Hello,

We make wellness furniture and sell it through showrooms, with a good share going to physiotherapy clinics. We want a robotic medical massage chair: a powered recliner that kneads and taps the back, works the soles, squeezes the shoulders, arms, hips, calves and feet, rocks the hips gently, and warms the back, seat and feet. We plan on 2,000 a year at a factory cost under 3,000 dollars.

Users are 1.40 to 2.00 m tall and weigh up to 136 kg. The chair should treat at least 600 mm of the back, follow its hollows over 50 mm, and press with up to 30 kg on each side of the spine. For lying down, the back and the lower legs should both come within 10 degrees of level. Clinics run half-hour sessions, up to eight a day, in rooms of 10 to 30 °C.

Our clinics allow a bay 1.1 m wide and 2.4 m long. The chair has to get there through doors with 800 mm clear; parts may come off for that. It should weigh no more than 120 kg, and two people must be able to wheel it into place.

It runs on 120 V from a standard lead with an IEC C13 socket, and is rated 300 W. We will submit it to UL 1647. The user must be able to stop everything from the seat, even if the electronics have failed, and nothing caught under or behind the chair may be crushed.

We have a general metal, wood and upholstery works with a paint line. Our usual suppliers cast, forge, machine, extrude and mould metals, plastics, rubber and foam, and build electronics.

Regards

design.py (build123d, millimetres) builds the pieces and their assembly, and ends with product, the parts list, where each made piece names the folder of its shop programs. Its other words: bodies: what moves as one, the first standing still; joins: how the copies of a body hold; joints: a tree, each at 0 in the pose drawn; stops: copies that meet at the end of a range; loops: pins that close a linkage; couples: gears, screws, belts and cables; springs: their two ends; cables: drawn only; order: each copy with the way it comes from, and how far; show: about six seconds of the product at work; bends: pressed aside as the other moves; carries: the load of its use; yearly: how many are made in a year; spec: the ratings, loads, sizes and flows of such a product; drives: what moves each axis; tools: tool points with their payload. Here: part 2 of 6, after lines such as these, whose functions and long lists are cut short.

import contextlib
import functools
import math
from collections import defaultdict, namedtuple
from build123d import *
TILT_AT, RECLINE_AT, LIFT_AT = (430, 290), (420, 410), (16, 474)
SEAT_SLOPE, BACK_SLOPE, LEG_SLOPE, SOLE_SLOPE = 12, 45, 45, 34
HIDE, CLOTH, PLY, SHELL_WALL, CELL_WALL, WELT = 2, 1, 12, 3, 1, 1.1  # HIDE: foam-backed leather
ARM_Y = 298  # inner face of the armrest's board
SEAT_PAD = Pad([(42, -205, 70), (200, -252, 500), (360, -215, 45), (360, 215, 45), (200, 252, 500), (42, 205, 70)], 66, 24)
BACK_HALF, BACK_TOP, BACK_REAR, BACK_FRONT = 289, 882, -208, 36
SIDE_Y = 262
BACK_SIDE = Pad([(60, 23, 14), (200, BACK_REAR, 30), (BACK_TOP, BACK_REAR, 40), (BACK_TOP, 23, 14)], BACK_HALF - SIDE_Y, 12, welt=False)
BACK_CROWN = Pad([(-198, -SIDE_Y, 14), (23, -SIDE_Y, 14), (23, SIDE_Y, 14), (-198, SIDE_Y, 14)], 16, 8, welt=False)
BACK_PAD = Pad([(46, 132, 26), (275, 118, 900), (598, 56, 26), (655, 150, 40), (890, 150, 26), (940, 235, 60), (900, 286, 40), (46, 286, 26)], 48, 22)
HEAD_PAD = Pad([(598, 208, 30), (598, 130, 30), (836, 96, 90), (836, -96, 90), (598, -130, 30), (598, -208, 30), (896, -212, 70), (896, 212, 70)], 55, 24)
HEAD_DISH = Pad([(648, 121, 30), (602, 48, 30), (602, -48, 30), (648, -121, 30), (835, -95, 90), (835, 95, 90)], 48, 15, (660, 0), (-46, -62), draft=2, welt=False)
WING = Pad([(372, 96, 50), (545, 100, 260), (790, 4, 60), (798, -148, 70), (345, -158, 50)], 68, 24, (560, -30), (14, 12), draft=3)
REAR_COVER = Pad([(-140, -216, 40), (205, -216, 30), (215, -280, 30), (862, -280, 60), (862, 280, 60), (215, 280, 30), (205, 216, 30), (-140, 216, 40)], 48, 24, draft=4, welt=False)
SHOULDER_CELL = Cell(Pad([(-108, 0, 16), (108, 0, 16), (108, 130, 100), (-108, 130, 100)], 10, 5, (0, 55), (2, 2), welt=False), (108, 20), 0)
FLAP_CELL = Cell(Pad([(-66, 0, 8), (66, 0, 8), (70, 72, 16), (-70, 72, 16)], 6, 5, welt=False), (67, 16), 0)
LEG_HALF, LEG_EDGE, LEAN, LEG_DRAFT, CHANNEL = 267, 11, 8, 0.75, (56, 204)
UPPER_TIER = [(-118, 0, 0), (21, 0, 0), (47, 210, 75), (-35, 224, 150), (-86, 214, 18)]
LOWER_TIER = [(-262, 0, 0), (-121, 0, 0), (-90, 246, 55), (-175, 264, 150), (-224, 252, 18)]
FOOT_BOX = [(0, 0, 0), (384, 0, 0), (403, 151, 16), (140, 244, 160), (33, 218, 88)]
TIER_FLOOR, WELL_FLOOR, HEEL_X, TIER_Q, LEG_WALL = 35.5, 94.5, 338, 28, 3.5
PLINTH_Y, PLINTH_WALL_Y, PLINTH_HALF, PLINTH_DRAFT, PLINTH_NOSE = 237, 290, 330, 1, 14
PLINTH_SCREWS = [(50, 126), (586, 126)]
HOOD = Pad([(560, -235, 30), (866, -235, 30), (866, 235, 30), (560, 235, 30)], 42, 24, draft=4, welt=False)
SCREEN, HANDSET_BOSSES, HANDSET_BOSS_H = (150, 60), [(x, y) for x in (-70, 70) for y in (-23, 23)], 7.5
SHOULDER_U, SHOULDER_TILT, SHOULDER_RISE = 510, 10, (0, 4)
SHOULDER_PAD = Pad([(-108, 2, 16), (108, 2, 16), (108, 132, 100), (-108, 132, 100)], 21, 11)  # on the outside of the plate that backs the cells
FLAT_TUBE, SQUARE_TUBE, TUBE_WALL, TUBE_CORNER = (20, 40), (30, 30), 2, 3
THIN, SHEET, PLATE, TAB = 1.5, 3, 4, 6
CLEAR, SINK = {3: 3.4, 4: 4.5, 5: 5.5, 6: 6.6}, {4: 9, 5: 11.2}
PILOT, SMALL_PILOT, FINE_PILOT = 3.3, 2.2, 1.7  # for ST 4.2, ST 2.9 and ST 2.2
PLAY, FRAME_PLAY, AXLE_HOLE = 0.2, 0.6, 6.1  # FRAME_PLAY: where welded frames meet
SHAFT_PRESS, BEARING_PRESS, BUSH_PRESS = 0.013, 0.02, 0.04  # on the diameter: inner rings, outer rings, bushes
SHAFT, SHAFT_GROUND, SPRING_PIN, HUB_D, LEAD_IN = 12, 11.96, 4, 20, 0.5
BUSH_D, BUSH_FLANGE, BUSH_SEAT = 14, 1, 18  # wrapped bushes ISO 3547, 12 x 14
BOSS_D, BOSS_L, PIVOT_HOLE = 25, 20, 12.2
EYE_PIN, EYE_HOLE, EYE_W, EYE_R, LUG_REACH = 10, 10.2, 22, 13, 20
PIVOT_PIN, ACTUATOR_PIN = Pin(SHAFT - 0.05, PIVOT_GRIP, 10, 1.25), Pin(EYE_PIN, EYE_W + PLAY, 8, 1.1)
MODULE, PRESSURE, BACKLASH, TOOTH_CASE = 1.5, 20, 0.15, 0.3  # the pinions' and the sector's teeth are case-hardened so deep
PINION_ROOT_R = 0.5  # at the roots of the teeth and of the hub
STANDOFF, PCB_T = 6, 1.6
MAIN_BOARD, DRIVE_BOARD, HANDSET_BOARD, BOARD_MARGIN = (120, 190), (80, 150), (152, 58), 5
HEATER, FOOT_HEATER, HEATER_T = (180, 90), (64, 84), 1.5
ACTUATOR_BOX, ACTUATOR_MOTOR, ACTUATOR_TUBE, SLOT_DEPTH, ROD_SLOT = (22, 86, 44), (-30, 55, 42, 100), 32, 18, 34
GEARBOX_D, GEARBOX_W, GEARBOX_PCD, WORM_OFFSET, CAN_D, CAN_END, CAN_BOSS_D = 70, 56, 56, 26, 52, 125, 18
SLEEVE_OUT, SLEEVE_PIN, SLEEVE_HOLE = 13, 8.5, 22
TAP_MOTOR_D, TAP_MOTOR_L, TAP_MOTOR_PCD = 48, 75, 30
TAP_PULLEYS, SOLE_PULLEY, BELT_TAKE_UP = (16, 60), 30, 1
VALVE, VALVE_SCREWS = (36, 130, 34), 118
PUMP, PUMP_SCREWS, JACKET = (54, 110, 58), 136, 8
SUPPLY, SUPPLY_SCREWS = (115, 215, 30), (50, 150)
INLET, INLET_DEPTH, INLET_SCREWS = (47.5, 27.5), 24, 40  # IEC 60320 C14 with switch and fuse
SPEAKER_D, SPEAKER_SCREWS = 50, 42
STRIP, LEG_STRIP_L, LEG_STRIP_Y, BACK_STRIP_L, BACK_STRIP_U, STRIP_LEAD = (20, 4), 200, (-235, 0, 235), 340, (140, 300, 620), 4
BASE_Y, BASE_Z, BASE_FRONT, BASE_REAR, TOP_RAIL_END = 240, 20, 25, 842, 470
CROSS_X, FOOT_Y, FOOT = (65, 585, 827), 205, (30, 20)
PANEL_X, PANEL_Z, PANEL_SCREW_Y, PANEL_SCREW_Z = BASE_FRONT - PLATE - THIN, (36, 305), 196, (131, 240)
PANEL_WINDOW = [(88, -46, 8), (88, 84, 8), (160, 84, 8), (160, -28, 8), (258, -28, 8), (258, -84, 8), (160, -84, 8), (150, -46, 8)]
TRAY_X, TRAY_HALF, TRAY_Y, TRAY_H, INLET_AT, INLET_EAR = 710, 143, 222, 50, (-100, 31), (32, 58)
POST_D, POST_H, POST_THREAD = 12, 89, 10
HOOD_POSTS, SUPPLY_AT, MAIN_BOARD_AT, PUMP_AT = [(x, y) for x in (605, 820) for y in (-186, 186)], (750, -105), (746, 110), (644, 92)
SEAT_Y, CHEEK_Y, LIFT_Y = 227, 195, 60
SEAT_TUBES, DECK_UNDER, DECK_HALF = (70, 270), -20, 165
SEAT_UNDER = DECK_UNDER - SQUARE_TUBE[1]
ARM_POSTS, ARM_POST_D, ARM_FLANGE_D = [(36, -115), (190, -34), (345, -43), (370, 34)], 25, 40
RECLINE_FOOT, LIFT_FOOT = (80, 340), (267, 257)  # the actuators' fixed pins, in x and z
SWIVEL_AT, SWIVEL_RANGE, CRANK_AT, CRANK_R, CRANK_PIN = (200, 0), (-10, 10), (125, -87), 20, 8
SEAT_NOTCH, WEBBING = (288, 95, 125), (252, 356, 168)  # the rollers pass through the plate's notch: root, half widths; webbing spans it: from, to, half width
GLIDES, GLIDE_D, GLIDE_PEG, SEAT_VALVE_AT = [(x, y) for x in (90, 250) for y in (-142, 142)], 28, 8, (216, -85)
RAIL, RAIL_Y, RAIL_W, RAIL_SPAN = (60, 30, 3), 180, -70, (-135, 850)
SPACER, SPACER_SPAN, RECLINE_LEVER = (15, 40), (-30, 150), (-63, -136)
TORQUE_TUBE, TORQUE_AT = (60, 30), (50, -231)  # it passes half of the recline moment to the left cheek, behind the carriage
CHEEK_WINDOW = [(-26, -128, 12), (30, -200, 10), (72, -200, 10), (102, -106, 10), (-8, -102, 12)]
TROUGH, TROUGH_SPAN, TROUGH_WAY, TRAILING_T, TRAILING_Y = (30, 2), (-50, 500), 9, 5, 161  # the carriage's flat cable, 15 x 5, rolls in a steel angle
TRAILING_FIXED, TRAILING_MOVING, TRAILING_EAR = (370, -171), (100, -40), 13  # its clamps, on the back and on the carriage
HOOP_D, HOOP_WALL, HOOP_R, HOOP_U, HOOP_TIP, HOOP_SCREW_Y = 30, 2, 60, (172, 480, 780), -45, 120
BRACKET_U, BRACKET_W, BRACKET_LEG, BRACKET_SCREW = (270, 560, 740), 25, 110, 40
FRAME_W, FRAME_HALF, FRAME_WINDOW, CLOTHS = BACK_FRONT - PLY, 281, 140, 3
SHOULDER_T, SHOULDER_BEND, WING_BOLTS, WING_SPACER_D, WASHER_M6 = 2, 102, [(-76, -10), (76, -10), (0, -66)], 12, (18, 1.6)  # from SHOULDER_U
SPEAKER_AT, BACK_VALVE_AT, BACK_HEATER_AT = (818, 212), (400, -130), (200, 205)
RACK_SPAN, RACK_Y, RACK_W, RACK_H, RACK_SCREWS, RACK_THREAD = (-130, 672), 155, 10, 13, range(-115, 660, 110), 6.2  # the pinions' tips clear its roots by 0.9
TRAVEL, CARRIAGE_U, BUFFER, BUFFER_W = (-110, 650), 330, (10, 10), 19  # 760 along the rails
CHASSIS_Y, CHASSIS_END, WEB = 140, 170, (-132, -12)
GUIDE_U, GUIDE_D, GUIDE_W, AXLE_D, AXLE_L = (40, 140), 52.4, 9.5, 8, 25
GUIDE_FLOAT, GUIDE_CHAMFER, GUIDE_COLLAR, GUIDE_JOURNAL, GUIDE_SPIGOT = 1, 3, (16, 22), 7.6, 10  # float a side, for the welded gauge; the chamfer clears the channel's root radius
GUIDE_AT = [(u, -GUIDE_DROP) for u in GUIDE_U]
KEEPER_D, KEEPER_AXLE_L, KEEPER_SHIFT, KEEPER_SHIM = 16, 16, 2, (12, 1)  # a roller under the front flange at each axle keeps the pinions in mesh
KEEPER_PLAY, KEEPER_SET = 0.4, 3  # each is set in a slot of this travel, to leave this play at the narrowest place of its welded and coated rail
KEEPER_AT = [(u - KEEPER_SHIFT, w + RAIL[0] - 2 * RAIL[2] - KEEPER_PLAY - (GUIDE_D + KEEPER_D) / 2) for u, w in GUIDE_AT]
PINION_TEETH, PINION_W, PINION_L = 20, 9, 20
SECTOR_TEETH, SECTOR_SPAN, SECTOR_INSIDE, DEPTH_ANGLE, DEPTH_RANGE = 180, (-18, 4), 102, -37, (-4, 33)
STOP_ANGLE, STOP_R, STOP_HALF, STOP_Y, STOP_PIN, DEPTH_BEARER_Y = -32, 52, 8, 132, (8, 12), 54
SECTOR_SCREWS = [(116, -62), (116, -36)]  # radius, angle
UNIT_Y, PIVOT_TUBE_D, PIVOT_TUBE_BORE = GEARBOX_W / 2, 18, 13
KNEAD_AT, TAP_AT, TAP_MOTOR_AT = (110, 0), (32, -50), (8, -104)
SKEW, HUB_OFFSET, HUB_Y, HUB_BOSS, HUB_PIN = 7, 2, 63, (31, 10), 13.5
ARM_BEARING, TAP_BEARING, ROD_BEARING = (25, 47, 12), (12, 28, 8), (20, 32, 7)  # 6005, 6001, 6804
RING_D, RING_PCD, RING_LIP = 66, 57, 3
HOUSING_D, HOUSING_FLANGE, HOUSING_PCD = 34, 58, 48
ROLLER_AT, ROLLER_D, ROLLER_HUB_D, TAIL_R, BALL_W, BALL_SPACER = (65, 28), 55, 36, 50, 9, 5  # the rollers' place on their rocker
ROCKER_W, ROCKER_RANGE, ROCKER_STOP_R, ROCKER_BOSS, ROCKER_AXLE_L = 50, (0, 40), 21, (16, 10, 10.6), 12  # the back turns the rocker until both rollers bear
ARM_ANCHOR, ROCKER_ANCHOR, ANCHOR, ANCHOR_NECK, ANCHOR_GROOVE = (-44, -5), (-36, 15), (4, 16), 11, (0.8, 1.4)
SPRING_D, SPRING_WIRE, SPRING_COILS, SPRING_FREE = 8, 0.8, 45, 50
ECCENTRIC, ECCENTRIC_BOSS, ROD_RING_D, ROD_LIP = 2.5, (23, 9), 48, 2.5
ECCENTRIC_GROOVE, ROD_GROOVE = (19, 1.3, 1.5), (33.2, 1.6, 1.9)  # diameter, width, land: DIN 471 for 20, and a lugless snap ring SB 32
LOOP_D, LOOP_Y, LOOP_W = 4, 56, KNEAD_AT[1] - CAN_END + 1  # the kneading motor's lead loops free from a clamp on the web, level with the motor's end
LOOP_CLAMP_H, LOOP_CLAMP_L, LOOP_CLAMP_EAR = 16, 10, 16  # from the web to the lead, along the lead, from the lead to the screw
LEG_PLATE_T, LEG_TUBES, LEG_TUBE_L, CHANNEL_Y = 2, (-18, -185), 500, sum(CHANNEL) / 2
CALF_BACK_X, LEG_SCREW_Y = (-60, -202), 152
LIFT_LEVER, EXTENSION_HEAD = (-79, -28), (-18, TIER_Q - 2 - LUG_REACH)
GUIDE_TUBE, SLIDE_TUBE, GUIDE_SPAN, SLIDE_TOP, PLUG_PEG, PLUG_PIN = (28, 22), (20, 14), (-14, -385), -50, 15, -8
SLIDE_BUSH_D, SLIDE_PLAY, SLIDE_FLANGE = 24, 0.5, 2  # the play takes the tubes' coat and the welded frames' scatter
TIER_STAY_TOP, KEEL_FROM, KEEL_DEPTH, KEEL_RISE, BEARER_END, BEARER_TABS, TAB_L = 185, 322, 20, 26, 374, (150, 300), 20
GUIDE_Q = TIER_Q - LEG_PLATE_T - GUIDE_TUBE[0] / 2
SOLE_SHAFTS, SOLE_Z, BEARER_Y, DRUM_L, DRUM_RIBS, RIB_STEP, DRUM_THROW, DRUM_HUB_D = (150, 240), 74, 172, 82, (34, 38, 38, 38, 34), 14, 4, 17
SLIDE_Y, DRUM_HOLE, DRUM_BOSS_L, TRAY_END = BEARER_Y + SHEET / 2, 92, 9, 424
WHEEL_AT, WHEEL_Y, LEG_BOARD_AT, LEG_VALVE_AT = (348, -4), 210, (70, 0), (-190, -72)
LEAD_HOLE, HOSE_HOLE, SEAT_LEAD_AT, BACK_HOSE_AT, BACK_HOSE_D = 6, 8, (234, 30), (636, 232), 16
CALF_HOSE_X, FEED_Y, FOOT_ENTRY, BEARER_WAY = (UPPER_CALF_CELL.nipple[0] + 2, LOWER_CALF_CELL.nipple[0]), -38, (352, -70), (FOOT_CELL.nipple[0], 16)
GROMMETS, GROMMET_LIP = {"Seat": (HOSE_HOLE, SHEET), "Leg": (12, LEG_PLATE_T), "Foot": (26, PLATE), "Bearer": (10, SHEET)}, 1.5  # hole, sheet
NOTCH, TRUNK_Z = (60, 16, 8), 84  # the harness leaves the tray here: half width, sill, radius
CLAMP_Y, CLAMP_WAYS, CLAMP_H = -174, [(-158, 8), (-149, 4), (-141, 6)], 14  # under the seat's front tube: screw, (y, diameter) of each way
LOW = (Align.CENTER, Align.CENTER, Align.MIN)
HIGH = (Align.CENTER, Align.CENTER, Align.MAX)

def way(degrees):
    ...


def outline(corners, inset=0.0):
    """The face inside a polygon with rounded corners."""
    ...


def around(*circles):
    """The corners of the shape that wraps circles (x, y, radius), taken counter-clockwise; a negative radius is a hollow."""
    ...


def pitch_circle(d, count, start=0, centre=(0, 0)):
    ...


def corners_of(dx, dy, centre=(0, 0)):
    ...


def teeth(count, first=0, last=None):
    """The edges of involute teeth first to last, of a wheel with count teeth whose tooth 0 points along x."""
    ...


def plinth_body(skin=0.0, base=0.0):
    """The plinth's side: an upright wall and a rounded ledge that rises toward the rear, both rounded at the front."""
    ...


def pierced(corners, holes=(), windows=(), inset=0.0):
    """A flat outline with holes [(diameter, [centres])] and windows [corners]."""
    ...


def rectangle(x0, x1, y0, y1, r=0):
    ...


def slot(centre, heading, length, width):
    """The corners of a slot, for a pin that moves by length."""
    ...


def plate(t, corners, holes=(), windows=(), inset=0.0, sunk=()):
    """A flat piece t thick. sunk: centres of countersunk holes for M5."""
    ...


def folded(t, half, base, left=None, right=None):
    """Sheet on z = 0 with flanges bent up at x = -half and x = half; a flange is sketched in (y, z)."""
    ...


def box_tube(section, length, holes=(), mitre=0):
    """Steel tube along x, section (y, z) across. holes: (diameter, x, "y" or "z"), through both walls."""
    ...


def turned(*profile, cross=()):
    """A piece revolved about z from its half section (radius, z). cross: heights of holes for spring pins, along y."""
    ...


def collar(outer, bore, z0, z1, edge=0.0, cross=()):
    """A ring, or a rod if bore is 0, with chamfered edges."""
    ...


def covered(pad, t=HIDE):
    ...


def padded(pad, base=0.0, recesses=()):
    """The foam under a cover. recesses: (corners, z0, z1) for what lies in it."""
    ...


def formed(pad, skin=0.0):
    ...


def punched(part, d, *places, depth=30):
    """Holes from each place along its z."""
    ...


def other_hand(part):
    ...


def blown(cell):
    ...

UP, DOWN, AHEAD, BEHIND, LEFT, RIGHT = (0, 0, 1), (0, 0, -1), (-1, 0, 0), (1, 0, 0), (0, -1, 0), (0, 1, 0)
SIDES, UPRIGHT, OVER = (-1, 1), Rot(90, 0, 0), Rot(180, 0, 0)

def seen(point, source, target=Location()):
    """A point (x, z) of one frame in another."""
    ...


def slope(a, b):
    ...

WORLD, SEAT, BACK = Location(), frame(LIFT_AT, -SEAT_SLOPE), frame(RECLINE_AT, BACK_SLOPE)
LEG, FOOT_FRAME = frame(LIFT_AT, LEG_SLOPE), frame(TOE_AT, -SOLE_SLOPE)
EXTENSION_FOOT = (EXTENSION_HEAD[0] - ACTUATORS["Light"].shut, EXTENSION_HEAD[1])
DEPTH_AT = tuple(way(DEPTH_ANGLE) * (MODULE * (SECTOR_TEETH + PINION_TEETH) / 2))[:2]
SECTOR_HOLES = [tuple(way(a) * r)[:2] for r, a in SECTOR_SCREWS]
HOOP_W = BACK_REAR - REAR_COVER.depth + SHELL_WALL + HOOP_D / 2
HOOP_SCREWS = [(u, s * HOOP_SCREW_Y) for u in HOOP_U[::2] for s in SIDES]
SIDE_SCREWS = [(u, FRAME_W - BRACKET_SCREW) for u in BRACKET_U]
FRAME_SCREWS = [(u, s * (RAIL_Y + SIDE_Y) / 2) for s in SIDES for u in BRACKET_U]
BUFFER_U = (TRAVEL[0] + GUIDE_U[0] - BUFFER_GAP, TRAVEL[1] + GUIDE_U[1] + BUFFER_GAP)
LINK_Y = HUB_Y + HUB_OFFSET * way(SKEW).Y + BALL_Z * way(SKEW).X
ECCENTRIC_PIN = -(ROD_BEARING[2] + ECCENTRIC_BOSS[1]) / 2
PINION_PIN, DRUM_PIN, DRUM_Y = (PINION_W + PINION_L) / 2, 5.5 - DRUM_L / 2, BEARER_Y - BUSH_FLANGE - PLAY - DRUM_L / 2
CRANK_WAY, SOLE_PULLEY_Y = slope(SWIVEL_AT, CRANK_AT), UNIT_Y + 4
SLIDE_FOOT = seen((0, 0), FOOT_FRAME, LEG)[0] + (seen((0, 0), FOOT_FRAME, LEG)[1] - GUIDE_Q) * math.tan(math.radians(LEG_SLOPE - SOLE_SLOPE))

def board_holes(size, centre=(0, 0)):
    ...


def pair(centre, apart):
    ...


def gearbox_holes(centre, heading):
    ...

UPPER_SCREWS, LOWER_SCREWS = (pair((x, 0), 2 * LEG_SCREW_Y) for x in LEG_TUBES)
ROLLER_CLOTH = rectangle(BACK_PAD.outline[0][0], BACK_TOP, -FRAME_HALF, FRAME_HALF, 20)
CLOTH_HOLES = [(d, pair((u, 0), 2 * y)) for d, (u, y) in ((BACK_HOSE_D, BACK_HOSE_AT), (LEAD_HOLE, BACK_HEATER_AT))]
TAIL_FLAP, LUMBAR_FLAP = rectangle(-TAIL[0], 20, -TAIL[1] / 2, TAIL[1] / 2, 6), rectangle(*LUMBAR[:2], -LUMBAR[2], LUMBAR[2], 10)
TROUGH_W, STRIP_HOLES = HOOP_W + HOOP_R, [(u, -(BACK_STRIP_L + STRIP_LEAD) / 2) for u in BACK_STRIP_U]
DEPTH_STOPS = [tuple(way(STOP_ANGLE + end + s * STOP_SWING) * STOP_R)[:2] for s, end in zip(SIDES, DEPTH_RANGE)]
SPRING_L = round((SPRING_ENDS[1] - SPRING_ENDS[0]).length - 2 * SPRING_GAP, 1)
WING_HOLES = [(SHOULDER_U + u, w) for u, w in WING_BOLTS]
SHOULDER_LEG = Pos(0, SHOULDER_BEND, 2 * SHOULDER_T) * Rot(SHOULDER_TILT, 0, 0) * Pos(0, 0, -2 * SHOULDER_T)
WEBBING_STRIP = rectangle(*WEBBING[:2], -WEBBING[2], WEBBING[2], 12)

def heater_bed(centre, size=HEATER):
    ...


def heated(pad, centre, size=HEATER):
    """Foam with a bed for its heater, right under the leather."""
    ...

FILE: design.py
def make_front_panel():
    """x runs down the panel from its middle; the lower edge is turned in."""
    middle, half, y = sum(PANEL_Z) / 2, (PANEL_Z[1] - PANEL_Z[0]) / 2, PLINTH_Y - 1
    screws = [(middle - z, s * PANEL_SCREW_Y) for z in PANEL_SCREW_Z for s in SIDES]
    face = pierced(rectangle(-half, half, -y, y), [(CLEAR[4], screws)], [[(middle - z, b, r) for z, b, r in PANEL_WINDOW]])
    return folded(THIN, half, face, right=pierced(rectangle(-y, y, 0, 22)))


def make_electrics_tray():
    here = lambda points: [(x - TRAY_X, y) for x, y in points]
    holes = [(CLEAR[4], here([(x, s * FOOT_Y) for x in CROSS_X[1:] for s in SIDES] + corners_of(*SUPPLY_SCREWS, SUPPLY_AT))),
             (CLEAR[3], here(board_holes(MAIN_BOARD, MAIN_BOARD_AT))), (PILOT, here([p for s in SIDES for p in pair((PUMP_AT[0], s * PUMP_AT[1]), PUMP_SCREWS)]))]
    (y, z), (half, sill, r) = INLET_AT, NOTCH
    front = pierced([(-TRAY_Y, 0, 0), (TRAY_Y, 0, 0), (TRAY_Y, TRAY_H, 3), (half, TRAY_H, 3), (half, sill, r), (-half, sill, r), (-half, TRAY_H, 3), (-TRAY_Y, TRAY_H, 3)])
    ear = [(y + INLET_EAR[0], TRAY_H, 3), (y + INLET_EAR[0], INLET_EAR[1], 3), (y - INLET_EAR[0], INLET_EAR[1], 3), (y - INLET_EAR[0], TRAY_H, 3)]
    rear = pierced([(-TRAY_Y, 0, 0), (TRAY_Y, 0, 0), (TRAY_Y, TRAY_H, 3), *ear, (-TRAY_Y, TRAY_H, 3)], [(CLEAR[3], pair(INLET_AT, INLET_SCREWS))],
                   [rectangle(y - INLET[0] / 2, y + INLET[0] / 2, z - INLET[1] / 2, z + INLET[1] / 2, 2)])
    return folded(THIN, TRAY_HALF, pierced(rectangle(-TRAY_HALF, TRAY_HALF, -TRAY_Y, TRAY_Y), holes), front, rear)


def make_post():
    with BuildPart() as post:
        Cylinder(POST_D / 2, POST_H, align=LOW)
        with Locations((0, 0, POST_H)):
            Hole(2, POST_THREAD)
            Hole(PILOT / 2, POST_THREAD + 4)
    return post.part


def make_electrics_hood():
    with BuildPart() as hood:
        add(formed(HOOD))
        with Locations(*[(x, y, HOOD.depth) for x, y in HOOD_POSTS]):
            Hole(CLEAR[4] / 2, 2 * SHELL_WALL)
    return hood.part


def plinth_wells(skin=0.0):
    """The wells that sink the side cover's two screws to the frame."""
    floor = BASE_Y + FLAT_TUBE[0] - PLINTH_Y + SHELL_WALL - skin
    return [Pos(x, y, floor) * Solid.make_cone(5.5 + skin, 6.5 + skin, PLINTH_WALL_Y - PLINTH_Y + 1 - floor - skin) for x, y in PLINTH_SCREWS]


def plinth_hollow():
    with BuildPart() as hollow:
        add(plinth_body(SHELL_WALL, -1))
        add(plinth_wells(SHELL_WALL), mode=Mode.SUBTRACT)
        with Locations(*PLINTH_SCREWS):
            Cylinder(CLEAR[4] / 2, BASE_Y + FLAT_TUBE[0] - PLINTH_Y + SHELL_WALL, align=LOW)
    return hollow.part


@functools.cache
def make_plinth_left():
    with BuildPart() as cover:
        add(plinth_body())
        add([plinth_hollow(), *plinth_wells()], mode=Mode.SUBTRACT)
    return cover.part


def make_plinth_right():
    return other_hand(make_plinth_left())


def make_pump_jacket():
    with BuildPart() as jacket:
        with BuildSketch(Plane.XZ):
            x, z = PUMP[0] / 2, PUMP[2]
            add(outline([(-x - JACKET, 6, 0), (-x, 6, 0), (-x, z, 8), (x, z, 8), (x, 6, 0), (x + JACKET, 6, 0), (x + JACKET, z + JACKET, 16), (-x - JACKET, z + JACKET, 16)]))
        extrude(amount=PUMP[1] / 2 - 5, both=True)
    return jacket.part


def circuit_board(size, holes, d=3.2):
    return plate(PCB_T, rectangle(-size[0] / 2, size[0] / 2, -size[1] / 2, size[1] / 2), [(d, holes)])


def make_main_board():
    return circuit_board(MAIN_BOARD, board_holes(MAIN_BOARD))


def make_drive_board():
    return circuit_board(DRIVE_BOARD, board_holes(DRIVE_BOARD))


def make_handset_board():
    return circuit_board(HANDSET_BOARD, HANDSET_BOSSES, 2.5)


# ================================================================ pivots
def make_pivot_boss():
    return collar(BOSS_D, BUSH_D, 0, BOSS_L, 0.5)


def make_pivot_sleeve():
    return collar(BOSS_D, PIVOT_HOLE, 0, BOSS_L, 0.5)


def pin_blank(pin):
    """A headed pin whose shank runs down from z = 0."""
    r, end = pin.d / 2, -pin.grip - pin.clip - 3
    return turned((0, 3), (r + 2.5, 3), (r + 3, 2.5), (r + 3, 0), (r, 0), (r, end + 1), (r - 1, end), (0, end))


def clip_pin(pin):
    with BuildPart() as piece:
        add(pin_blank(pin))
        add(collar(2 * pin.d, pin.groove, -pin.grip - pin.clip, -pin.grip), mode=Mode.SUBTRACT)
    return piece.part


def make_pivot_pin():
    return clip_pin(PIVOT_PIN)


def make_actuator_pin():
    return clip_pin(ACTUATOR_PIN)


# ================================================================ seat
def make_seat_side():
    tilt, recline = seen(TILT_AT, WORLD, SEAT), seen(RECLINE_AT, WORLD, SEAT)
    shape = around((0, 0, 22), (*ARM_POSTS[0], 22), (90, -86, -20), (300, -126, -60), (*tilt, 24), (*recline, 25), (*ARM_POSTS[3], 18), (340, 2, -10), (42, 2, -10))
    return plate(TAB, shape, [(BOSS_D + PLAY, [(0, 0), tilt, recline]), (CLEAR[6], ARM_POSTS)])


def make_seat_cross_tube():
    return box_tube(SQUARE_TUBE, 2 * SEAT_Y, [(PILOT, SEAT_Y + CLAMP_Y, "z")])


def make_arm_post():
    return collar(ARM_POST_D, ARM_POST_D - 2 * TUBE_WALL, 0, ARM_Y - SEAT_Y - TAB - SHEET)


def make_arm_flange():
    """It spreads the post's thrust over the plywood."""
    with BuildPart() as flange:
        Cylinder(ARM_FLANGE_D / 2, SHEET, align=LOW)
        Hole(CLEAR[6] / 2)
    return flange.part

def make_recline_bracket():
    x, z = seen(RECLINE_FOOT, WORLD, SEAT)
    rear = SEAT_TUBES[1] + 12
    return plate(TAB, [(SEAT_TUBES[0] - 16, SEAT_UNDER, 0), (x - 20, z - EYE_R, EYE_R - 1), (x + EYE_R, z - EYE_R, EYE_R - 1), (x + EYE_R, z + 23, 6), (rear, SEAT_UNDER - 16, 4), (rear, SEAT_UNDER, 0)], [(EYE_HOLE, [(x, z)])])


def make_lift_bracket():
    x, z = seen(LIFT_FOOT, WORLD, SEAT)
    tube, top, half = SEAT_TUBES[1], DECK_UNDER - 2, (SQUARE_TUBE[0] + PLAY) / 2
    shape = around((x, z, EYE_R), (x + 22, z + 34, 6), (tube + 36, top, 0), (tube - 34, top, 0), (tube - 34, SEAT_UNDER - 6, 0), (x - 38, z + 46, -30))
    return plate(TAB, shape, [(EYE_HOLE, [(x, z)])], [rectangle(tube - half, tube + half, SEAT_UNDER, 0)])


def make_seat_deck():
    holes = [(BOSS_D + PLAY, [SWIVEL_AT]), (GLIDE_PEG, GLIDES), (CLEAR[4], pair(SEAT_VALVE_AT, VALVE_SCREWS)), *gearbox_holes(CRANK_AT, 90)]
    return plate(SHEET, rectangle(SEAT_TUBES[0] - 5, SEAT_TUBES[1] + 5, -DECK_HALF, DECK_HALF, 6), holes)


def make_glide():
    """The swivel plate keeps its peg in the deck."""
    top, r, peg = -DECK_UNDER - SHEET, GLIDE_D / 2, GLIDE_PEG / 2 + 0.04
    return turned((0, -5), (peg - 0.6, -5), (peg, -4.4), (peg, 0), (r, 0), (r, top - 1), (r - 1, top), (0, top))


def crank_slot(spare):
    """The slot that the crank pin works in, wider by spare a side."""
    return slot(CRANK_AT, CRANK_WAY, 2 * CRANK_R + 4, CRANK_PIN + 2 * spare)


def make_swivel_plate():
    (root, narrow, wide), rear = SEAT_NOTCH, SEAT_PAD.outline[2][0]
    shape = [*SEAT_PAD.outline[:3], (rear, -wide, 10), (root, -narrow, 20), (root, narrow, 20), (rear, wide, 10), *SEAT_PAD.outline[3:]]
    return plate(SHEET, shape, [(BOSS_D + PLAY, [SWIVEL_AT]), (HOSE_HOLE, [SEAT_LEAD_AT])], [crank_slot(0.15)], HIDE + 0.3)


def make_seat_webbing():
    return plate(CLOTH, WEBBING_STRIP)


def make_crank_shaft():
    return collar(SHAFT, 0, -GEARBOX_W, SLEEVE_OUT + 0.5 + PLATE, LEAD_IN, [SLEEVE_PIN])


def make_crank_arm():
    return plate(PLATE, rectangle(-11, CRANK_R + 9, -11, 11, 8), [(SHAFT + PLAY, [(0, 0)]), (CRANK_PIN, [(CRANK_R, 0)])])


def make_seat_foam():
    x, y = SWIVEL_AT
    top, (a, b) = SEAT_PAD.depth - HIDE, SEAT_LEAD_AT
    foam = padded(SEAT_PAD, SHEET, [(rectangle(x - 18, x + 18, y - 18, y + 18, 14), 0, 10), (rectangle(a - 8, a + 8, b - 8, b + 8, 6), 0, 6), (crank_slot(3), 0, 10),
                                    (WEBBING_STRIP, 0, SHEET + CLOTH), (heater_bed(SWIVEL_AT), top - HEATER_T, top + 1)])
    return punched(foam, LEAD_HOLE, SEAT_LEAD_AT, depth=SEAT_PAD.depth)


def make_seat_cover():
    return covered(SEAT_PAD)


# ================================================================ backrest
def make_rail():
    """x along the back, y out to the web, z toward the user. Both rails are drilled alike, for either side."""
    high, wide, t = RAIL
    with BuildPart() as rail:
        with BuildSketch(Plane.YZ.offset(RAIL_SPAN[0])):
            Rectangle(wide, high, align=(Align.MAX, Align.CENTER))
            with Locations((-t, 0)):
                Rectangle(wide, high - 2 * t, align=(Align.MAX, Align.CENTER), mode=Mode.SUBTRACT)
        extrude(amount=RAIL_SPAN[1] - RAIL_SPAN[0])
        with Locations(*[(u, RACK_Y + RACK_W / 2 - RAIL_Y, 0) for u in RACK_SCREWS]):
            Cylinder(CLEAR[4] / 2, 2 * high, mode=Mode.SUBTRACT)
        with Locations(*[Location((u, 0, s * BUFFER_W), (90, 0, 0)) for u in BUFFER_U for s in SIDES]):
            Cylinder(CLEAR[4] / 2, 3 * t, mode=Mode.SUBTRACT)
    return rail.part


def rack_gaps():
    step = math.pi * MODULE
    return [CARRIAGE_U + k * step for k in range(math.ceil((RACK_SPAN[0] + step - CARRIAGE_U) / step), math.floor((RACK_SPAN[1] - step - CARRIAGE_U) / step) + 1)]


def make_rack():
    """The pitch line is z = 0."""
    under, flank = MODULE - RACK_H, math.tan(math.radians(PRESSURE))
    half = lambda z: math.pi * MODULE / 4 + BACKLASH / 2 + z * flank
    tip, root = MODULE, -1.25 * MODULE
    gaps = [p for u in rack_gaps()[::-1] for p in ((u + half(tip), tip), (u + half(root), root), (u - half(root), root), (u - half(tip), tip))]
    with BuildPart() as rack:
        with BuildSketch(Plane.XZ):
            Polygon((RACK_SPAN[0], under), (RACK_SPAN[1], under), (RACK_SPAN[1], tip), *gaps, (RACK_SPAN[0], tip), align=None)
        extrude(amount=RACK_W / 2, both=True)
        with Locations(*[(u, 0, under) for u in RACK_SCREWS]):
            Cylinder(2, RACK_THREAD, align=LOW, mode=Mode.SUBTRACT)
            Cylinder(PILOT / 2, RACK_THREAD + 1.2, align=LOW, mode=Mode.SUBTRACT)
    return rack.part


def make_hoop():
    """Its bow lies along y on z = 0, and its legs point up."""
    y, top = RAIL_Y + HOOP_D / 2, HOOP_TIP - HOOP_W
    with BuildPart() as hoop:
        with BuildLine() as path:
            FilletPolyline((0, -y, top), (0, -y, 0), (0, y, 0), (0, y, top), radius=HOOP_R)
        with BuildSketch(Plane.XY.offset(top)):
            with Locations((0, -y)):
                Circle(HOOP_D / 2)
                Circle(HOOP_D / 2 - HOOP_WALL, mode=Mode.SUBTRACT)
        sweep(path=path.line)
        with Locations(*[(0, s * HOOP_SCREW_Y, 0) for s in SIDES]):
            Cylinder(PILOT / 2, HOOP_D, align=HIGH, mode=Mode.SUBTRACT)
    return hoop.part


def make_cheek_spacer():
    return box_tube(SPACER, SPACER_SPAN[1] - SPACER_SPAN[0])


def make_back_cheek():
    (u, w), (wide, high) = TORQUE_AT, TORQUE_TUBE
    foot = [(u + s * wide / 2, w - high / 2 + 3, 5) for s in SIDES]
    shape = around((0, 0, 26), (*RECLINE_LEVER, EYE_R + 1), *foot, (SPACER_SPAN[1] - 14, RAIL_W - 6, 6), (SPACER_SPAN[1] - 14, RAIL_W + 8, 6))
    return plate(TAB, shape, [(BOSS_D + PLAY, [(0, 0)]), (EYE_HOLE, [RECLINE_LEVER])], [CHEEK_WINDOW])


def make_torque_tube():
    return box_tube(TORQUE_TUBE, 2 * CHEEK_Y)


def make_cable_trough():
    """A steel angle; its leg along y stands against the hoops."""
    leg, t = TROUGH
    with BuildPart() as angle:
        with BuildSketch(Plane.YZ.offset(TROUGH_SPAN[0])):
            Polygon((0, 0), (leg, 0), (leg, t), (t, t), (t, leg), (0, leg), align=None)
        extrude(amount=TROUGH_SPAN[1] - TROUGH_SPAN[0])
        with Locations((TRAILING_FIXED[0], TRAILING_FIXED[1] + TRAILING_EAR - TROUGH_W, t)):
            Hole(PILOT / 2, t)
        with Locations(*[Location((u, t, RAIL_Y - RACK_Y - RACK_W / 2), (-90, 0, 0)) for u in RACK_SCREWS if TROUGH_SPAN[0] < u < TROUGH_SPAN[1]]):
            Hole(TROUGH_WAY / 2, t)  # for the rack's screws and their driver
    return angle.part


def make_back_bracket():
    half, y = (SIDE_Y - RAIL_Y) / 2, BRACKET_W / 2
    leg = pierced(rectangle(-y, y, 0, BRACKET_LEG), [(5, [(0, BRACKET_SCREW)])])
    return folded(TAB, half, pierced(rectangle(-half, half, -y, y), [(5, [(0, 0)])]), leg, leg)


@functools.cache
def make_side_board_left():
    u, w = BACK_VALVE_AT
    return plate(PLY, BACK_SIDE.outline, [(PILOT, [(u + s * VALVE_SCREWS / 2, w) for s in SIDES]), (CLEAR[6], WING_HOLES)], inset=HIDE + 0.3, sunk=SIDE_SCREWS)


def make_frame_board():
    start, end, inner = BACK_PAD.outline[0][0], BACK_TOP, BACK_TOP - 16
    shape = [(start, -FRAME_HALF, 20), (end, -FRAME_HALF, 20), (end, FRAME_HALF, 20), (start, FRAME_HALF, 20),
             (start, FRAME_WINDOW, 10), (inner, FRAME_WINDOW, 20), (inner, -FRAME_WINDOW, 20), (start, -FRAME_WINDOW, 10)]
    speakers = [(SPEAKER_AT[0], s * SPEAKER_AT[1]) for s in SIDES]
    return plate(PLY, shape, [*CLOTH_HOLES, (SPEAKER_D - 4, speakers), (SMALL_PILOT, [p for c in speakers for p in corners_of(SPEAKER_SCREWS, SPEAKER_SCREWS, c)])], sunk=FRAME_SCREWS)


def make_roller_cloth():
    return plate(CLOTH, ROLLER_CLOTH, CLOTH_HOLES)


def make_lumbar_flap():
    return plate(CLOTH, LUMBAR_FLAP)


def make_rear_cover():
    with BuildPart() as cover:
        add(formed(REAR_COVER))
        with Locations(*[(u, y, REAR_COVER.depth) for u, y in HOOP_SCREWS]):
            Hole(CLEAR[4] / 2, 2 * SHELL_WALL)
        with Locations(*[(u, y, REAR_COVER.depth) for u, y in STRIP_HOLES]):
            Hole(STRIP_LEAD / 2, 2 * SHELL_WALL)
    return cover.part


def make_tail_flap():
    return plate(HIDE, TAIL_FLAP)


@functools.cache
def make_side_foam_left():
    return punched(padded(BACK_SIDE, PLY), WING_SPACER_D + 1, *WING_HOLES)


@functools.cache
def make_side_cover_left():
    return punched(covered(BACK_SIDE), WING_SPACER_D + 1, *WING_HOLES)


def make_crown_foam():
    return padded(BACK_CROWN)


def make_crown_cover():
    return covered(BACK_CROWN)


@functools.cache
def make_back_foam_right():
    foam = punched(heated(BACK_PAD, BACK_HEATER_AT), LEAD_HOLE, BACK_HEATER_AT, depth=BACK_PAD.depth)
    return punched(foam, BACK_HOSE_D, BACK_HOSE_AT, depth=2 * BACK_PAD.depth)


@functools.cache
def make_back_cover_right():
    return punched(covered(BACK_PAD), BACK_HOSE_D, BACK_HOSE_AT, depth=2 * BACK_PAD.depth)


def make_head_foam():
    return padded(HEAD_PAD)


def make_head_cover():
    return covered(HEAD_PAD)


def make_neck_foam():
    return padded(HEAD_DISH)


def make_neck_cover():
    return covered(HEAD_DISH)


def make_wing_board():
    return plate(PLY, WING.outline, [(CLEAR[6], WING_HOLES)], inset=HIDE + 0.3)


@functools.cache
def make_wing_foam_left():
    return punched(padded(WING, PLY), WASHER_M6[0] + 2, *WING_HOLES, depth=PLY + 9)


@functools.cache
def make_wing_cover_left():
    return covered(WING)


def shoulder_flats():
    """The shoulder plate's tongue, which the wing's bolts clamp, and its paddle, which starts at y = 0."""
    half, _, _ = SHOULDER_PAD.outline[1]
    (_, top, r), (u, w), low = SHOULDER_PAD.outline[2], WING_BOLTS[1], WING_BOLTS[2][1]
    tongue = [(1 - half, SHOULDER_BEND, 0), (1 - half, 60, 40), (-u - 14, w - 12, 16), (0, low - 20, 24), (u + 14, w - 12, 16), (half - 1, 60, 40), (half - 1, SHOULDER_BEND, 0)]
    paddle = [(1 - half, 0, 0), (half - 1, 0, 0), (half - 1, top - 1, r - 1), (1 - half, top - 1, r - 1)]
    return pierced(tongue, [(CLEAR[6], WING_BOLTS)], [rectangle(-52, 52, -24, 52, 20)]), pierced(paddle)


def make_shoulder_plate():
    tongue, paddle = shoulder_flats()
    with BuildPart() as sheet:
        extrude(tongue, amount=SHOULDER_T, dir=UP)
        revolve(sheet.faces().sort_by(Axis.Y)[-1], Axis((0, SHOULDER_BEND, 2 * SHOULDER_T), BEHIND), SHOULDER_TILT)
        add(SHOULDER_LEG * extrude(paddle, amount=SHOULDER_T, dir=UP, mode=Mode.PRIVATE))
    return sheet.part


def make_shoulder_foam():
    return padded(SHOULDER_PAD)


def make_shoulder_cover():
    return covered(SHOULDER_PAD)


@functools.cache
def make_shoulder_cell():
    return blown(SHOULDER_CELL)


@functools.cache
def make_shoulder_flap():
    return blown(FLAP_CELL)


# ================================================================ carriage
def make_carriage_chassis():
    """The web lies on z = 0, x runs across the chair, y toward the user, and z down the back."""
    here = lambda points: [(p[1], CHASSIS_END - p[0], *p[2:]) for p in points]
    shape = here([(CHASSIS_END, WEB[0], 0), (CHASSIS_END, WEB[1], 0), (CHASSIS_END - 14, WEB[1], 2), (CHASSIS_END - 14, 30, 8), (-37, 38, 30), (-37, -60, 30), (70, WEB[0], 20)])
    guides, clamp = (GUIDE_SPIGOT, GUIDE_AT), (4, [(TRAILING_MOVING[0], TRAILING_MOVING[1] - TRAILING_EAR)])
    slots = [slot(at, 0, KEEPER_SET, AXLE_HOLE) for at in here(KEEPER_AT)]
    side = lambda holes: pierced(shape, [(d, here(centres)) for d, centres in holes], slots)
    half = CHASSIS_Y + SHEET
    loop_clamp = (4, [(-LOOP_Y, LOOP_W + LOOP_CLAMP_EAR)])
    web = pierced(rectangle(-half, half, *WEB), [(3, board_holes(DRIVE_BOARD[::-1], (0, sum(WEB) / 2))), (30, [(s * 105, sum(WEB) / 2) for s in SIDES]), loop_clamp])
    return folded(SHEET, half, web, side([guides, clamp, *gearbox_holes((0, 0), -90)]), side([guides, (BUSH_D, [(0, 0)]), (STOP_PIN[0], DEPTH_STOPS), *gearbox_holes(DEPTH_AT, 180)]))


def make_depth_bearer():
    """It carries the depth shaft beside its pinion."""
    web = CHASSIS_END - SHEET
    return plate(TAB, around((*DEPTH_AT, 14), (web, WEB[0] + 6, 0), (web, DEPTH_AT[1] + 30, 0)), [(BUSH_D, [DEPTH_AT])])


def make_stop_arm():
    return plate(PLATE, [(-15, -15, 12), (14, -15, 12), (32, -STOP_HALF, 20), (STOP_R + 8, -STOP_HALF, 3), (STOP_R + 8, STOP_HALF, 3), (32, STOP_HALF, 20), (14, 15, 12), (-15, 15, 12)], [(PIVOT_TUBE_D + PLAY, [(0, 0)])])


def guide_axle_blank():
    (d, long), spigot, r = GUIDE_COLLAR, (GUIDE_SPIGOT - 0.05) / 2, AXLE_D / 2
    end = long + GUIDE_JOURNAL
    return turned((0, -SHEET), (spigot - LEAD_IN, -SHEET), (spigot, LEAD_IN - SHEET), (spigot, 0), (d / 2, 0), (d / 2, long), (r, long), (r, end - 0.3), (r - 0.3, end), (0, end))


def make_guide_axle():
    with BuildPart() as axle:
        add(guide_axle_blank())
        with Locations((0, 0, GUIDE_COLLAR[1] + GUIDE_JOURNAL)):
            Hole(2, POST_THREAD)
            Hole(PILOT / 2, POST_THREAD + 4)
    return axle.part


def make_guide_wheel():
    """Its bore lies under its tread."""
    top, bore, r = RAIL_Y - RAIL[2] - GUIDE_FLOAT - CHASSIS_Y - SHEET - GUIDE_COLLAR[1] - 0.1, AXLE_D / 2 + 0.05, GUIDE_D / 2
    floor, rim, hub = GUIDE_JOURNAL - PLAY, top - GUIDE_W, GUIDE_COLLAR[0] / 2
    return turned((bore + 0.3, 0), (hub, 0), (hub, rim), (r - 0.3, rim), (r, rim + 0.3), (r, top - GUIDE_CHAMFER), (r - GUIDE_CHAMFER, top), (6, top), (6, floor), (bore, floor), (bore, 0.3))


def make_keeper_roller():
    return collar(KEEPER_D, AXLE_D + 0.1, PLAY, KEEPER_AXLE_L - PLAY, LEAD_IN)


def pinion_blank(stock=0.0):
    """stock: what is left a side in the bore, for grinding."""
    tip, hub, bore = MODULE * (PINION_TEETH + 2) / 2, HUB_D / 2, SHAFT / 2 - stock
    return turned((bore + LEAD_IN, 0), (tip, 0), (tip, PINION_W), (hub, PINION_W, PINION_ROOT_R), (hub, PINION_L), (bore + LEAD_IN, PINION_L), (bore, PINION_L - LEAD_IN), (bore, LEAD_IN))


def make_pinion():
    with BuildPart() as pinion:
        with BuildSketch() as outline:
            add(Face(Wire(teeth(PINION_TEETH))))
            fillet([corner for corner in outline.vertices() if math.hypot(corner.X, corner.Y) < MODULE * (PINION_TEETH - 2) / 2], PINION_ROOT_R)
        extrude(amount=PINION_W)
        Cylinder(HUB_D / 2 + 2 * PINION_ROOT_R, PINION_L, align=LOW)
        add(pinion_blank(), mode=Mode.INTERSECT)
        with Locations(Location((0, 0, PINION_PIN), (90, 0, 0))):
            Cylinder(SPRING_PIN / 2, 2 * HUB_D, mode=Mode.SUBTRACT)
    return pinion.part


def make_travel_shaft():
    end = RACK_Y + 1 + PINION_L
    return collar(SHAFT_GROUND, 0, -end, end, LEAD_IN, [-RACK_Y - 1 - PINION_PIN, CHASSIS_Y + SLEEVE_PIN, RACK_Y + 1 + PINION_PIN])


def make_depth_shaft():
    start = UNIT_Y + SHEET + 0.5
    return collar(SHAFT_GROUND, 0, start, CHASSIS_Y + SLEEVE_OUT, LEAD_IN, [start + PINION_PIN, CHASSIS_Y + SLEEVE_PIN])


def unit_plate(holes, slots=()):
    shape = around((0, 0, 22), (*TAP_MOTOR_AT, 33), (62, -108, 14), (108, -74, 10), (*KNEAD_AT, 38))
    return plate(SHEET, shape, [(PIVOT_TUBE_D + PLAY, [(0, 0)]), (HOUSING_D + PLAY, [TAP_AT]), *gearbox_holes(KNEAD_AT, -90), *holes], slots)


def make_unit_plate_left():
    return unit_plate([(TAP_MOTOR_D + 2 * BELT_TAKE_UP + 1, [TAP_MOTOR_AT]), (CLEAR[4], pitch_circle(HOUSING_PCD, 3, 0, TAP_AT) + SECTOR_HOLES)])


def make_unit_plate_right():
    """The tapping motor slides in it to tighten the belt."""
    slots = [slot(p, slope(TAP_MOTOR_AT, TAP_AT), 2 * BELT_TAKE_UP, CLEAR[4]) for p in pitch_circle(TAP_MOTOR_PCD, 2, 0, TAP_MOTOR_AT)]
    return unit_plate([(14 + 2 * BELT_TAKE_UP, [TAP_MOTOR_AT])], slots)


def make_pivot_tube():
    with BuildPart() as tube:
        add(collar(PIVOT_TUBE_D, PIVOT_TUBE_BORE, 2 * BUSH_FLANGE + PLAY - CHASSIS_Y, CHASSIS_Y - GEARBOX_W - BUSH_FLANGE - PLAY))
        for end in tube.faces().filter_by(Plane.XY):
            with Locations(Plane(end)):
                Hole(BUSH_D / 2, BUSH_SEAT)
    return tube.part


def sector_blank():
    """The sector before its teeth are cut; tooth 0 lies along x."""
    first, last = (way(360 / SECTOR_TEETH * k) for k in (SECTOR_SPAN[0] - 0.5, SECTOR_SPAN[1] + 0.5))
    tip = MODULE * (SECTOR_TEETH + 2) / 2
    with BuildSketch() as blank:
        Circle(tip)
        Polygon(first * SECTOR_INSIDE, first * 2 * tip, last * 2 * tip, last * SECTOR_INSIDE, align=None, mode=Mode.INTERSECT)
        with Locations(Vector(*TAP_MOTOR_AT).rotate(Axis.Z, -DEPTH_ANGLE)):
            Circle(TAP_MOTOR_D / 2 + BELT_TAKE_UP + 1.5, mode=Mode.SUBTRACT)
    return blank.sketch


def make_sector():
    with BuildPart() as sector:
        with BuildSketch():
            edges = teeth(SECTOR_TEETH, SECTOR_SPAN[0] - 1, SECTOR_SPAN[1] + 1)
            add(Face(Wire([*edges, Edge.make_line(edges[-1] @ 1, (0, 0)), Edge.make_line((0, 0), edges[0] @ 0)])))
            add(sector_blank(), mode=Mode.INTERSECT)
        extrude(amount=TAB)
        with Locations(*[way(a - DEPTH_ANGLE) * r + Vector(0, 0, TAB) for r, a in SECTOR_SCREWS]):
            Hole(2)
    return sector.part


def make_kneading_shaft():
    pin = HUB_Y + HUB_PIN
    return collar(SHAFT_GROUND, 0, -pin - 5, pin + 5, LEAD_IN, [-pin, UNIT_Y + SLEEVE_PIN, pin])


HUB_BORE = Pos(-HUB_OFFSET, 0, 0) * Rot(0, SKEW, 0)


def hub_blank():
    r, half, boss = (ARM_BEARING[0] + SHAFT_PRESS) / 2, ARM_BEARING[2] / 2, HUB_BOSS[0] / 2
    groove = 23.9 / 2  # DIN 471 for 25
    return turned((0, -HUB_BOSS[1]), (boss - 0.5, -HUB_BOSS[1]), (boss, 0.5 - HUB_BOSS[1]), (boss, -half), (r, -half), (r, half), (groove, half), (groove, half + 1.3), (r, half + 1.3), (r, HUB_PIN + 4), (r - 0.5, HUB_PIN + 4.5), (0, HUB_PIN + 4.5))


def make_skewed_hub():
    with BuildPart() as hub:
        add(hub_blank())
        with Locations(HUB_BORE):
            Cylinder(SHAFT / 2, 60, mode=Mode.SUBTRACT)
        with Locations(HUB_BORE * Location((0, 0, HUB_PIN), (90, 0, 0))):
            Cylinder(SPRING_PIN / 2, 60, mode=Mode.SUBTRACT)
    return hub.part


def ring_blank():
    r, seat, w = RING_D / 2, (ARM_BEARING[1] - BEARING_PRESS) / 2, ARM_BEARING[2]
    return turned((seat + 0.4, 0), (r, 0), (r, w + RING_LIP - 0.5), (r - 0.5, w + RING_LIP), (seat - 2, w + RING_LIP), (seat - 2, w), (seat, w), (seat, 0.4))


def make_bearing_ring():
    with BuildPart() as ring:
        add(ring_blank())
        with Locations(*pitch_circle(RING_PCD, 3, 90)):
            Hole(2)
    return ring.part

def make_massage_arm():
    """x runs up the back. The ends of its curved slot stop the rocker."""
    pivot, spare = Vector(0, ROCKER_W), math.degrees(0.15 / ROCKER_STOP_R)
    first, last = (tuple(pivot + way(90 - a) * ROCKER_STOP_R)[:2] for a in ROCKER_RANGE)
    shape = around((0, -TAIL_R, 11), (0, 0, 35), (*last, 12), (*first, 12), (*ARM_ANCHOR, 7))
    holes = [(ARM_BEARING[1] - 4, [(0, 0)]), (CLEAR[4], pitch_circle(RING_PCD, 3, 90)), (AXLE_HOLE, [(0, ROCKER_W), (0, -TAIL_R)]), (ANCHOR[0], [ARM_ANCHOR])]
    with BuildPart() as arm:
        add(plate(PLATE, shape, holes))
        with BuildSketch():
            SlotArc(Edge.make_three_point_arc(*[pivot + way(90 - a) * ROCKER_STOP_R for a in (ROCKER_RANGE[0] + spare, sum(ROCKER_RANGE) / 2, ROCKER_RANGE[1] - spare)]), STOP_PIN[0] + 0.3)
        extrude(amount=PLATE, dir=UP, mode=Mode.SUBTRACT)
    return arm.part


def make_rocker():
    u, w = ROLLER_AT
    shape = around((0, 0, 13), (u, w, 11), (0, ROCKER_STOP_R + 50, -40), (-u, w, 11))
    return plate(PLATE, shape, [(ROCKER_BOSS[0] + PLAY, [(0, 0)]), (AXLE_HOLE, [(u, w), (-u, w)]), (STOP_PIN[0], [(0, ROCKER_STOP_R)]), (ANCHOR[0], [ROCKER_ANCHOR])])


def make_rocker_boss():
    return collar(*ROCKER_BOSS[:2], 0, ROCKER_BOSS[2], LEAD_IN)


def make_rocker_spring():
    return collar(SPRING_D, SPRING_D - 2 * SPRING_WIRE, 0, SPRING_L)


def make_roller_hub():
    half, bore, r, lean = AXLE_L / 2 - PLAY, AXLE_D / 2 + 0.1, ROLLER_HUB_D / 2, 0.2
    upper = [(r, 0), (r - lean, half), (r - 2.8, half), (r - 3, 1.5, 1), (bore + 3, 1.5, 1), (bore + 2.8, half), (bore + lean, half), (bore, 0)]
    return turned(*upper, *[(a, -z, *blend) for a, z, *blend in upper[-2:0:-1]])


def make_roller_tyre():
    half, r = AXLE_L / 2 - 1, ROLLER_HUB_D / 2 - 0.6
    return turned((r, -half), (ROLLER_D / 2, -half, 8), (ROLLER_D / 2, half, 8), (r, half))


def housing_blank():
    y, r, seat, w = UNIT_Y + SHEET, HOUSING_D / 2, (TAP_BEARING[1] - BEARING_PRESS) / 2, TAP_BEARING[2]
    bore = TAP_BEARING[1] / 2 - 2
    return turned((seat, -y), (r - 0.5, -y), (r, 0.5 - y), (r, y), (HOUSING_FLANGE / 2, y), (HOUSING_FLANGE / 2, y + SHEET), (seat, y + SHEET), (seat, y + SHEET - w), (bore, y + SHEET - w), (bore, w - y), (seat, w - y))


def make_tapping_housing():
    with BuildPart() as housing:
        add(housing_blank())
        with Locations(*[(x, y, UNIT_Y + SHEET) for x, y in pitch_circle(HOUSING_PCD, 3)]):
            Cylinder(CLEAR[4] / 2, SHEET, align=LOW, mode=Mode.SUBTRACT)
    return housing.part


def make_tapping_shaft():
    end = LINK_Y + ROD_BEARING[2] / 2 + 2
    return collar(SHAFT_GROUND, 0, -end, end, LEAD_IN, [s * (LINK_Y + ECCENTRIC_PIN) for s in SIDES])


def eccentric_blank():
    r, half, boss = (ROD_BEARING[0] + SHAFT_PRESS) / 2, ROD_BEARING[2] / 2, ECCENTRIC_BOSS[0] / 2
    groove, wide, land = ECCENTRIC_GROOVE
    end = half + wide + land
    return turned((0, -half - ECCENTRIC_BOSS[1]), (boss, -half - ECCENTRIC_BOSS[1]), (boss, -half), (r, -half), (r, half), (groove / 2, half), (groove / 2, half + wide), (r, half + wide),
                  (r, end - LEAD_IN), (r - LEAD_IN, end), (0, end))


def make_eccentric():
    with BuildPart() as eccentric:
        add(eccentric_blank())
        with Locations((-ECCENTRIC, 0, 0)):
            Hole(SHAFT / 2)
        with Locations(Location((-ECCENTRIC, 0, ECCENTRIC_PIN), (90, 0, 0))):
            Cylinder(SPRING_PIN / 2, 60, mode=Mode.SUBTRACT)
    return eccentric.part


def rod_ring_blank():
    """Its bearing lies between a lip and a snap ring."""
    r, seat, half = ROD_RING_D / 2, (ROD_BEARING[1] - BEARING_PRESS) / 2, ROD_BEARING[2] / 2
    groove, wide, land = ROD_GROOVE
    end = half + wide + land
    return turned((seat - 1.2, -half - ROD_LIP), (r, -half - ROD_LIP), (r, end), (seat + 0.4, end), (seat, end - 0.4), (seat, half + wide), (groove / 2, half + wide), (groove / 2, half),
                  (seat, half), (seat, -half), (seat - 1.2, -half))


def make_connecting_ring():
    with BuildPart() as ring:
        add(rod_ring_blank())
        with Locations(Plane.YZ):
            Cylinder(3, ROD_RING_D, align=LOW, mode=Mode.SUBTRACT)
    return ring.part


# ================================================================ legrest
def make_leg_plate():
    x = EXTENSION_HEAD[0]
    window = rectangle(x - ACTUATOR_BOX[1] - 3, x - ACTUATOR_BOX[0] + 3, -ACTUATOR_MOTOR[3] - 4, ACTUATOR_BOX[2] / 2 + 4, 4)
    holes = [(GROMMETS["Leg"][0], [(x, FEED_Y) for x in CALF_HOSE_X]), (PILOT, [(LEG_VALVE_AT[0] + s * VALVE_SCREWS / 2, LEG_VALVE_AT[1]) for s in SIDES]), (CLEAR[4], UPPER_SCREWS + LOWER_SCREWS)]
    return plate(LEG_PLATE_T, rectangle(LOWER_TIER[0][0] + 1, UPPER_TIER[1][0] - 1, 3 - LEG_HALF, LEG_HALF - 3, 10), holes, [window])


def make_leg_cross_tube():
    return box_tube(SQUARE_TUBE, LEG_TUBE_L, [(CLEAR[4], LEG_TUBE_L / 2 + s * LEG_SCREW_Y, "z") for s in SIDES])


def make_tier_stay():
    """It stands on a cross tube inside an outer ridge, and takes the calf cell's thrust off the shell."""
    face = lambda z: CHANNEL[1] + HIDE + LEG_WALL + PLAY + math.tan(math.radians(LEG_DRAFT)) * (z - TIER_FLOOR)
    foot, top = SQUARE_TUBE[1], TIER_STAY_TOP
    return plate(SHEET, [(face(foot), foot, 0), (LEG_TUBE_L / 2 - 3, foot, 0), (face(top) + 12, top, 4), (face(top), top, 4)])


def make_leg_hanger():
    q, end = TIER_Q - LEG_PLATE_T, LEG_TUBES[1] - SQUARE_TUBE[0] / 2
    return plate(TAB, around((0, 0, 20), (17, q, 0), (end, q, 0), (end, q - 8, 0)), [(BOSS_D + PLAY, [(0, 0)])])


def make_leg_lever():
    """It bridges both cross tubes, so that the thin plate between them carries no bending."""
    q, start, end = TIER_Q - LEG_PLATE_T, LEG_TUBES[0] + SQUARE_TUBE[0] / 2, LEG_TUBES[1] - SQUARE_TUBE[0] / 2
    return plate(TAB, around((*LIFT_LEVER, EYE_R), (start, q - 8, 0), (start, q, 0), (end, q, 0), (end, q - 8, 0)), [(EYE_HOLE, [LIFT_LEVER])])


def make_guide_tube():
    with BuildPart() as tube:
        add(collar(*GUIDE_TUBE, 0, GUIDE_SPAN[0] - GUIDE_SPAN[1]))
        Cylinder(SLIDE_BUSH_D / 2, BUSH_SEAT, align=LOW, mode=Mode.SUBTRACT)
    return tube.part


def make_slide_bush():
    """The flange stands on z = 0."""
    a, b, end = (SLIDE_TUBE[0] + SLIDE_PLAY) / 2, (SLIDE_BUSH_D + 0.08) / 2, 2 - BUSH_SEAT
    return turned((a + LEAD_IN, end), (b - LEAD_IN, end), (b, end + LEAD_IN), (b, 0), (GUIDE_TUBE[0] / 2, 0), (GUIDE_TUBE[0] / 2, SLIDE_FLANGE), (a + LEAD_IN, SLIDE_FLANGE), (a, SLIDE_FLANGE - LEAD_IN), (a, end + LEAD_IN))


def make_slide_tube():
    with BuildPart() as tube:
        add(collar(*SLIDE_TUBE, -10, SLIDE_TOP - SLIDE_FOOT, cross=[SLIDE_TOP - SLIDE_FOOT + PLUG_PIN]))
        split(bisect_by=Plane((0, 0, 0), z_dir=Vector(0, 0, 1).rotate(Axis.Y, SOLE_SLOPE - LEG_SLOPE)))
        with Locations((0, 0, SLIDE_TOP - SLIDE_FOOT)):
            Hole(PLUG_PEG / 2, BUSH_SEAT)
    return tube.part


def plug_blank(cross=()):
    r, peg = GUIDE_TUBE[1] / 2 - 0.15, PLUG_PEG / 2 + 0.04
    return turned((0, -15), (peg - 1, -15), (peg, -14), (peg, 0), (r, 0), (r, 19), (r - 1, 20), (0, 20), cross=cross)


def make_slide_plug():
    return plug_blank([PLUG_PIN])


def make_foot_tray():
    y, end, axle, edge = LEG_HALF - 3, FOOT_BOX[1][0], WHEEL_AT[0], WHEEL_Y - PLATE
    nut = [(axle - 13, edge, 1), (axle - 13, edge - 24, 4), (axle + 13, edge - 24, 4), (axle + 13, edge, 1)]  # room for the axle's nut and a spanner
    half = [(2, y, 10), (axle - 30, y, 4), (axle - 30, edge, 2), *nut, (end, edge, 4), (TRAY_END, edge - 12, 8)]
    windows = [rectangle(118, 272, s * 60, s * 158, 10) for s in SIDES] + [rectangle(30, 290, s * 186, s * 240, 10) for s in SIDES]
    tabs = [(x, s * SLIDE_Y) for x in BEARER_TABS for s in SIDES] + [(SOLE_SHAFTS[1], UNIT_Y + SHEET / 2)]
    windows += [rectangle(x - (TAB_L + PLAY) / 2, x + (TAB_L + PLAY) / 2, b - (SHEET + PLAY) / 2, b + (SHEET + PLAY) / 2) for x, b in tabs]
    return plate(PLATE, half + [(x, -b, r) for x, b, r in half[::-1]], [(3, board_holes(DRIVE_BOARD, LEG_BOARD_AT)), (GROMMETS["Foot"][0], [FOOT_ENTRY])], windows)


def make_foot_lug():
    x, z = seen(EXTENSION_FOOT, LEG, FOOT_FRAME)
    return plate(TAB, around((x - 30, 0, 0), (x - 4, 0, 0), (x + 4, z - 6, 9), (x - 0.5, z, EYE_R - 1)), [(EYE_HOLE, [(x, z)])])


def make_wheel_lug():
    x, z = WHEEL_AT
    return plate(PLATE, rectangle(x - 26, x + 26, z - 10, z + 12, 6), [(AXLE_HOLE, [WHEEL_AT])])


def make_heel_keel():
    """It runs under the tray, round its end and up the slide tube, and carries the foot box's moment into that tube."""
    lean = math.radians(LEG_SLOPE - SOLE_SLOPE)
    tube = lambda z: seen((SLIDE_FOOT, GUIDE_Q), LEG, FOOT_FRAME)[0] + SLIDE_TUBE[0] / 2 / math.cos(lean) + z * math.tan(lean)
    under, end = -PLATE - KEEL_DEPTH, TRAY_END + 18
    return plate(PLATE, [(KEEL_FROM, -PLATE, 0), (KEEL_FROM + 6, under, 8), (end, under, 14), (end, 4, 14), (tube(KEEL_RISE) + 6, KEEL_RISE, 3), (tube(KEEL_RISE), KEEL_RISE, 0),
                         (tube(PLAY), PLAY, 0), (TRAY_END, PLAY, 0), (TRAY_END, -PLATE, 0)])


def tab(x):
    """The corners of a tab that locates a bearer in the tray."""
    return [(x - TAB_L / 2, 0, 0), (x - TAB_L / 2, 0.5 - PLATE, 1), (x + TAB_L / 2, 0.5 - PLATE, 1), (x + TAB_L / 2, 0, 0)]


def make_shaft_bearer():
    """It runs on to the heel as a rib over the keel. The bearers are welded on a mandrel, and the seats reamed in line afterwards."""
    (a, b), top = SOLE_SHAFTS, SOLE_Z + 13
    shape = [(a - 60, 0, 0), *[c for x in BEARER_TABS for c in tab(x)], (BEARER_END, 0, 0), (BEARER_END, 20, 6), (b + 16, top, 14), (a - 14, top, 14)]
    return plate(SHEET, shape, [(BUSH_D, [(a, SOLE_Z), (b, SOLE_Z)]), (GROMMETS["Bearer"][0], [BEARER_WAY])], [rectangle(a + 4, b - 4, 22, SOLE_Z - 18, 10)])
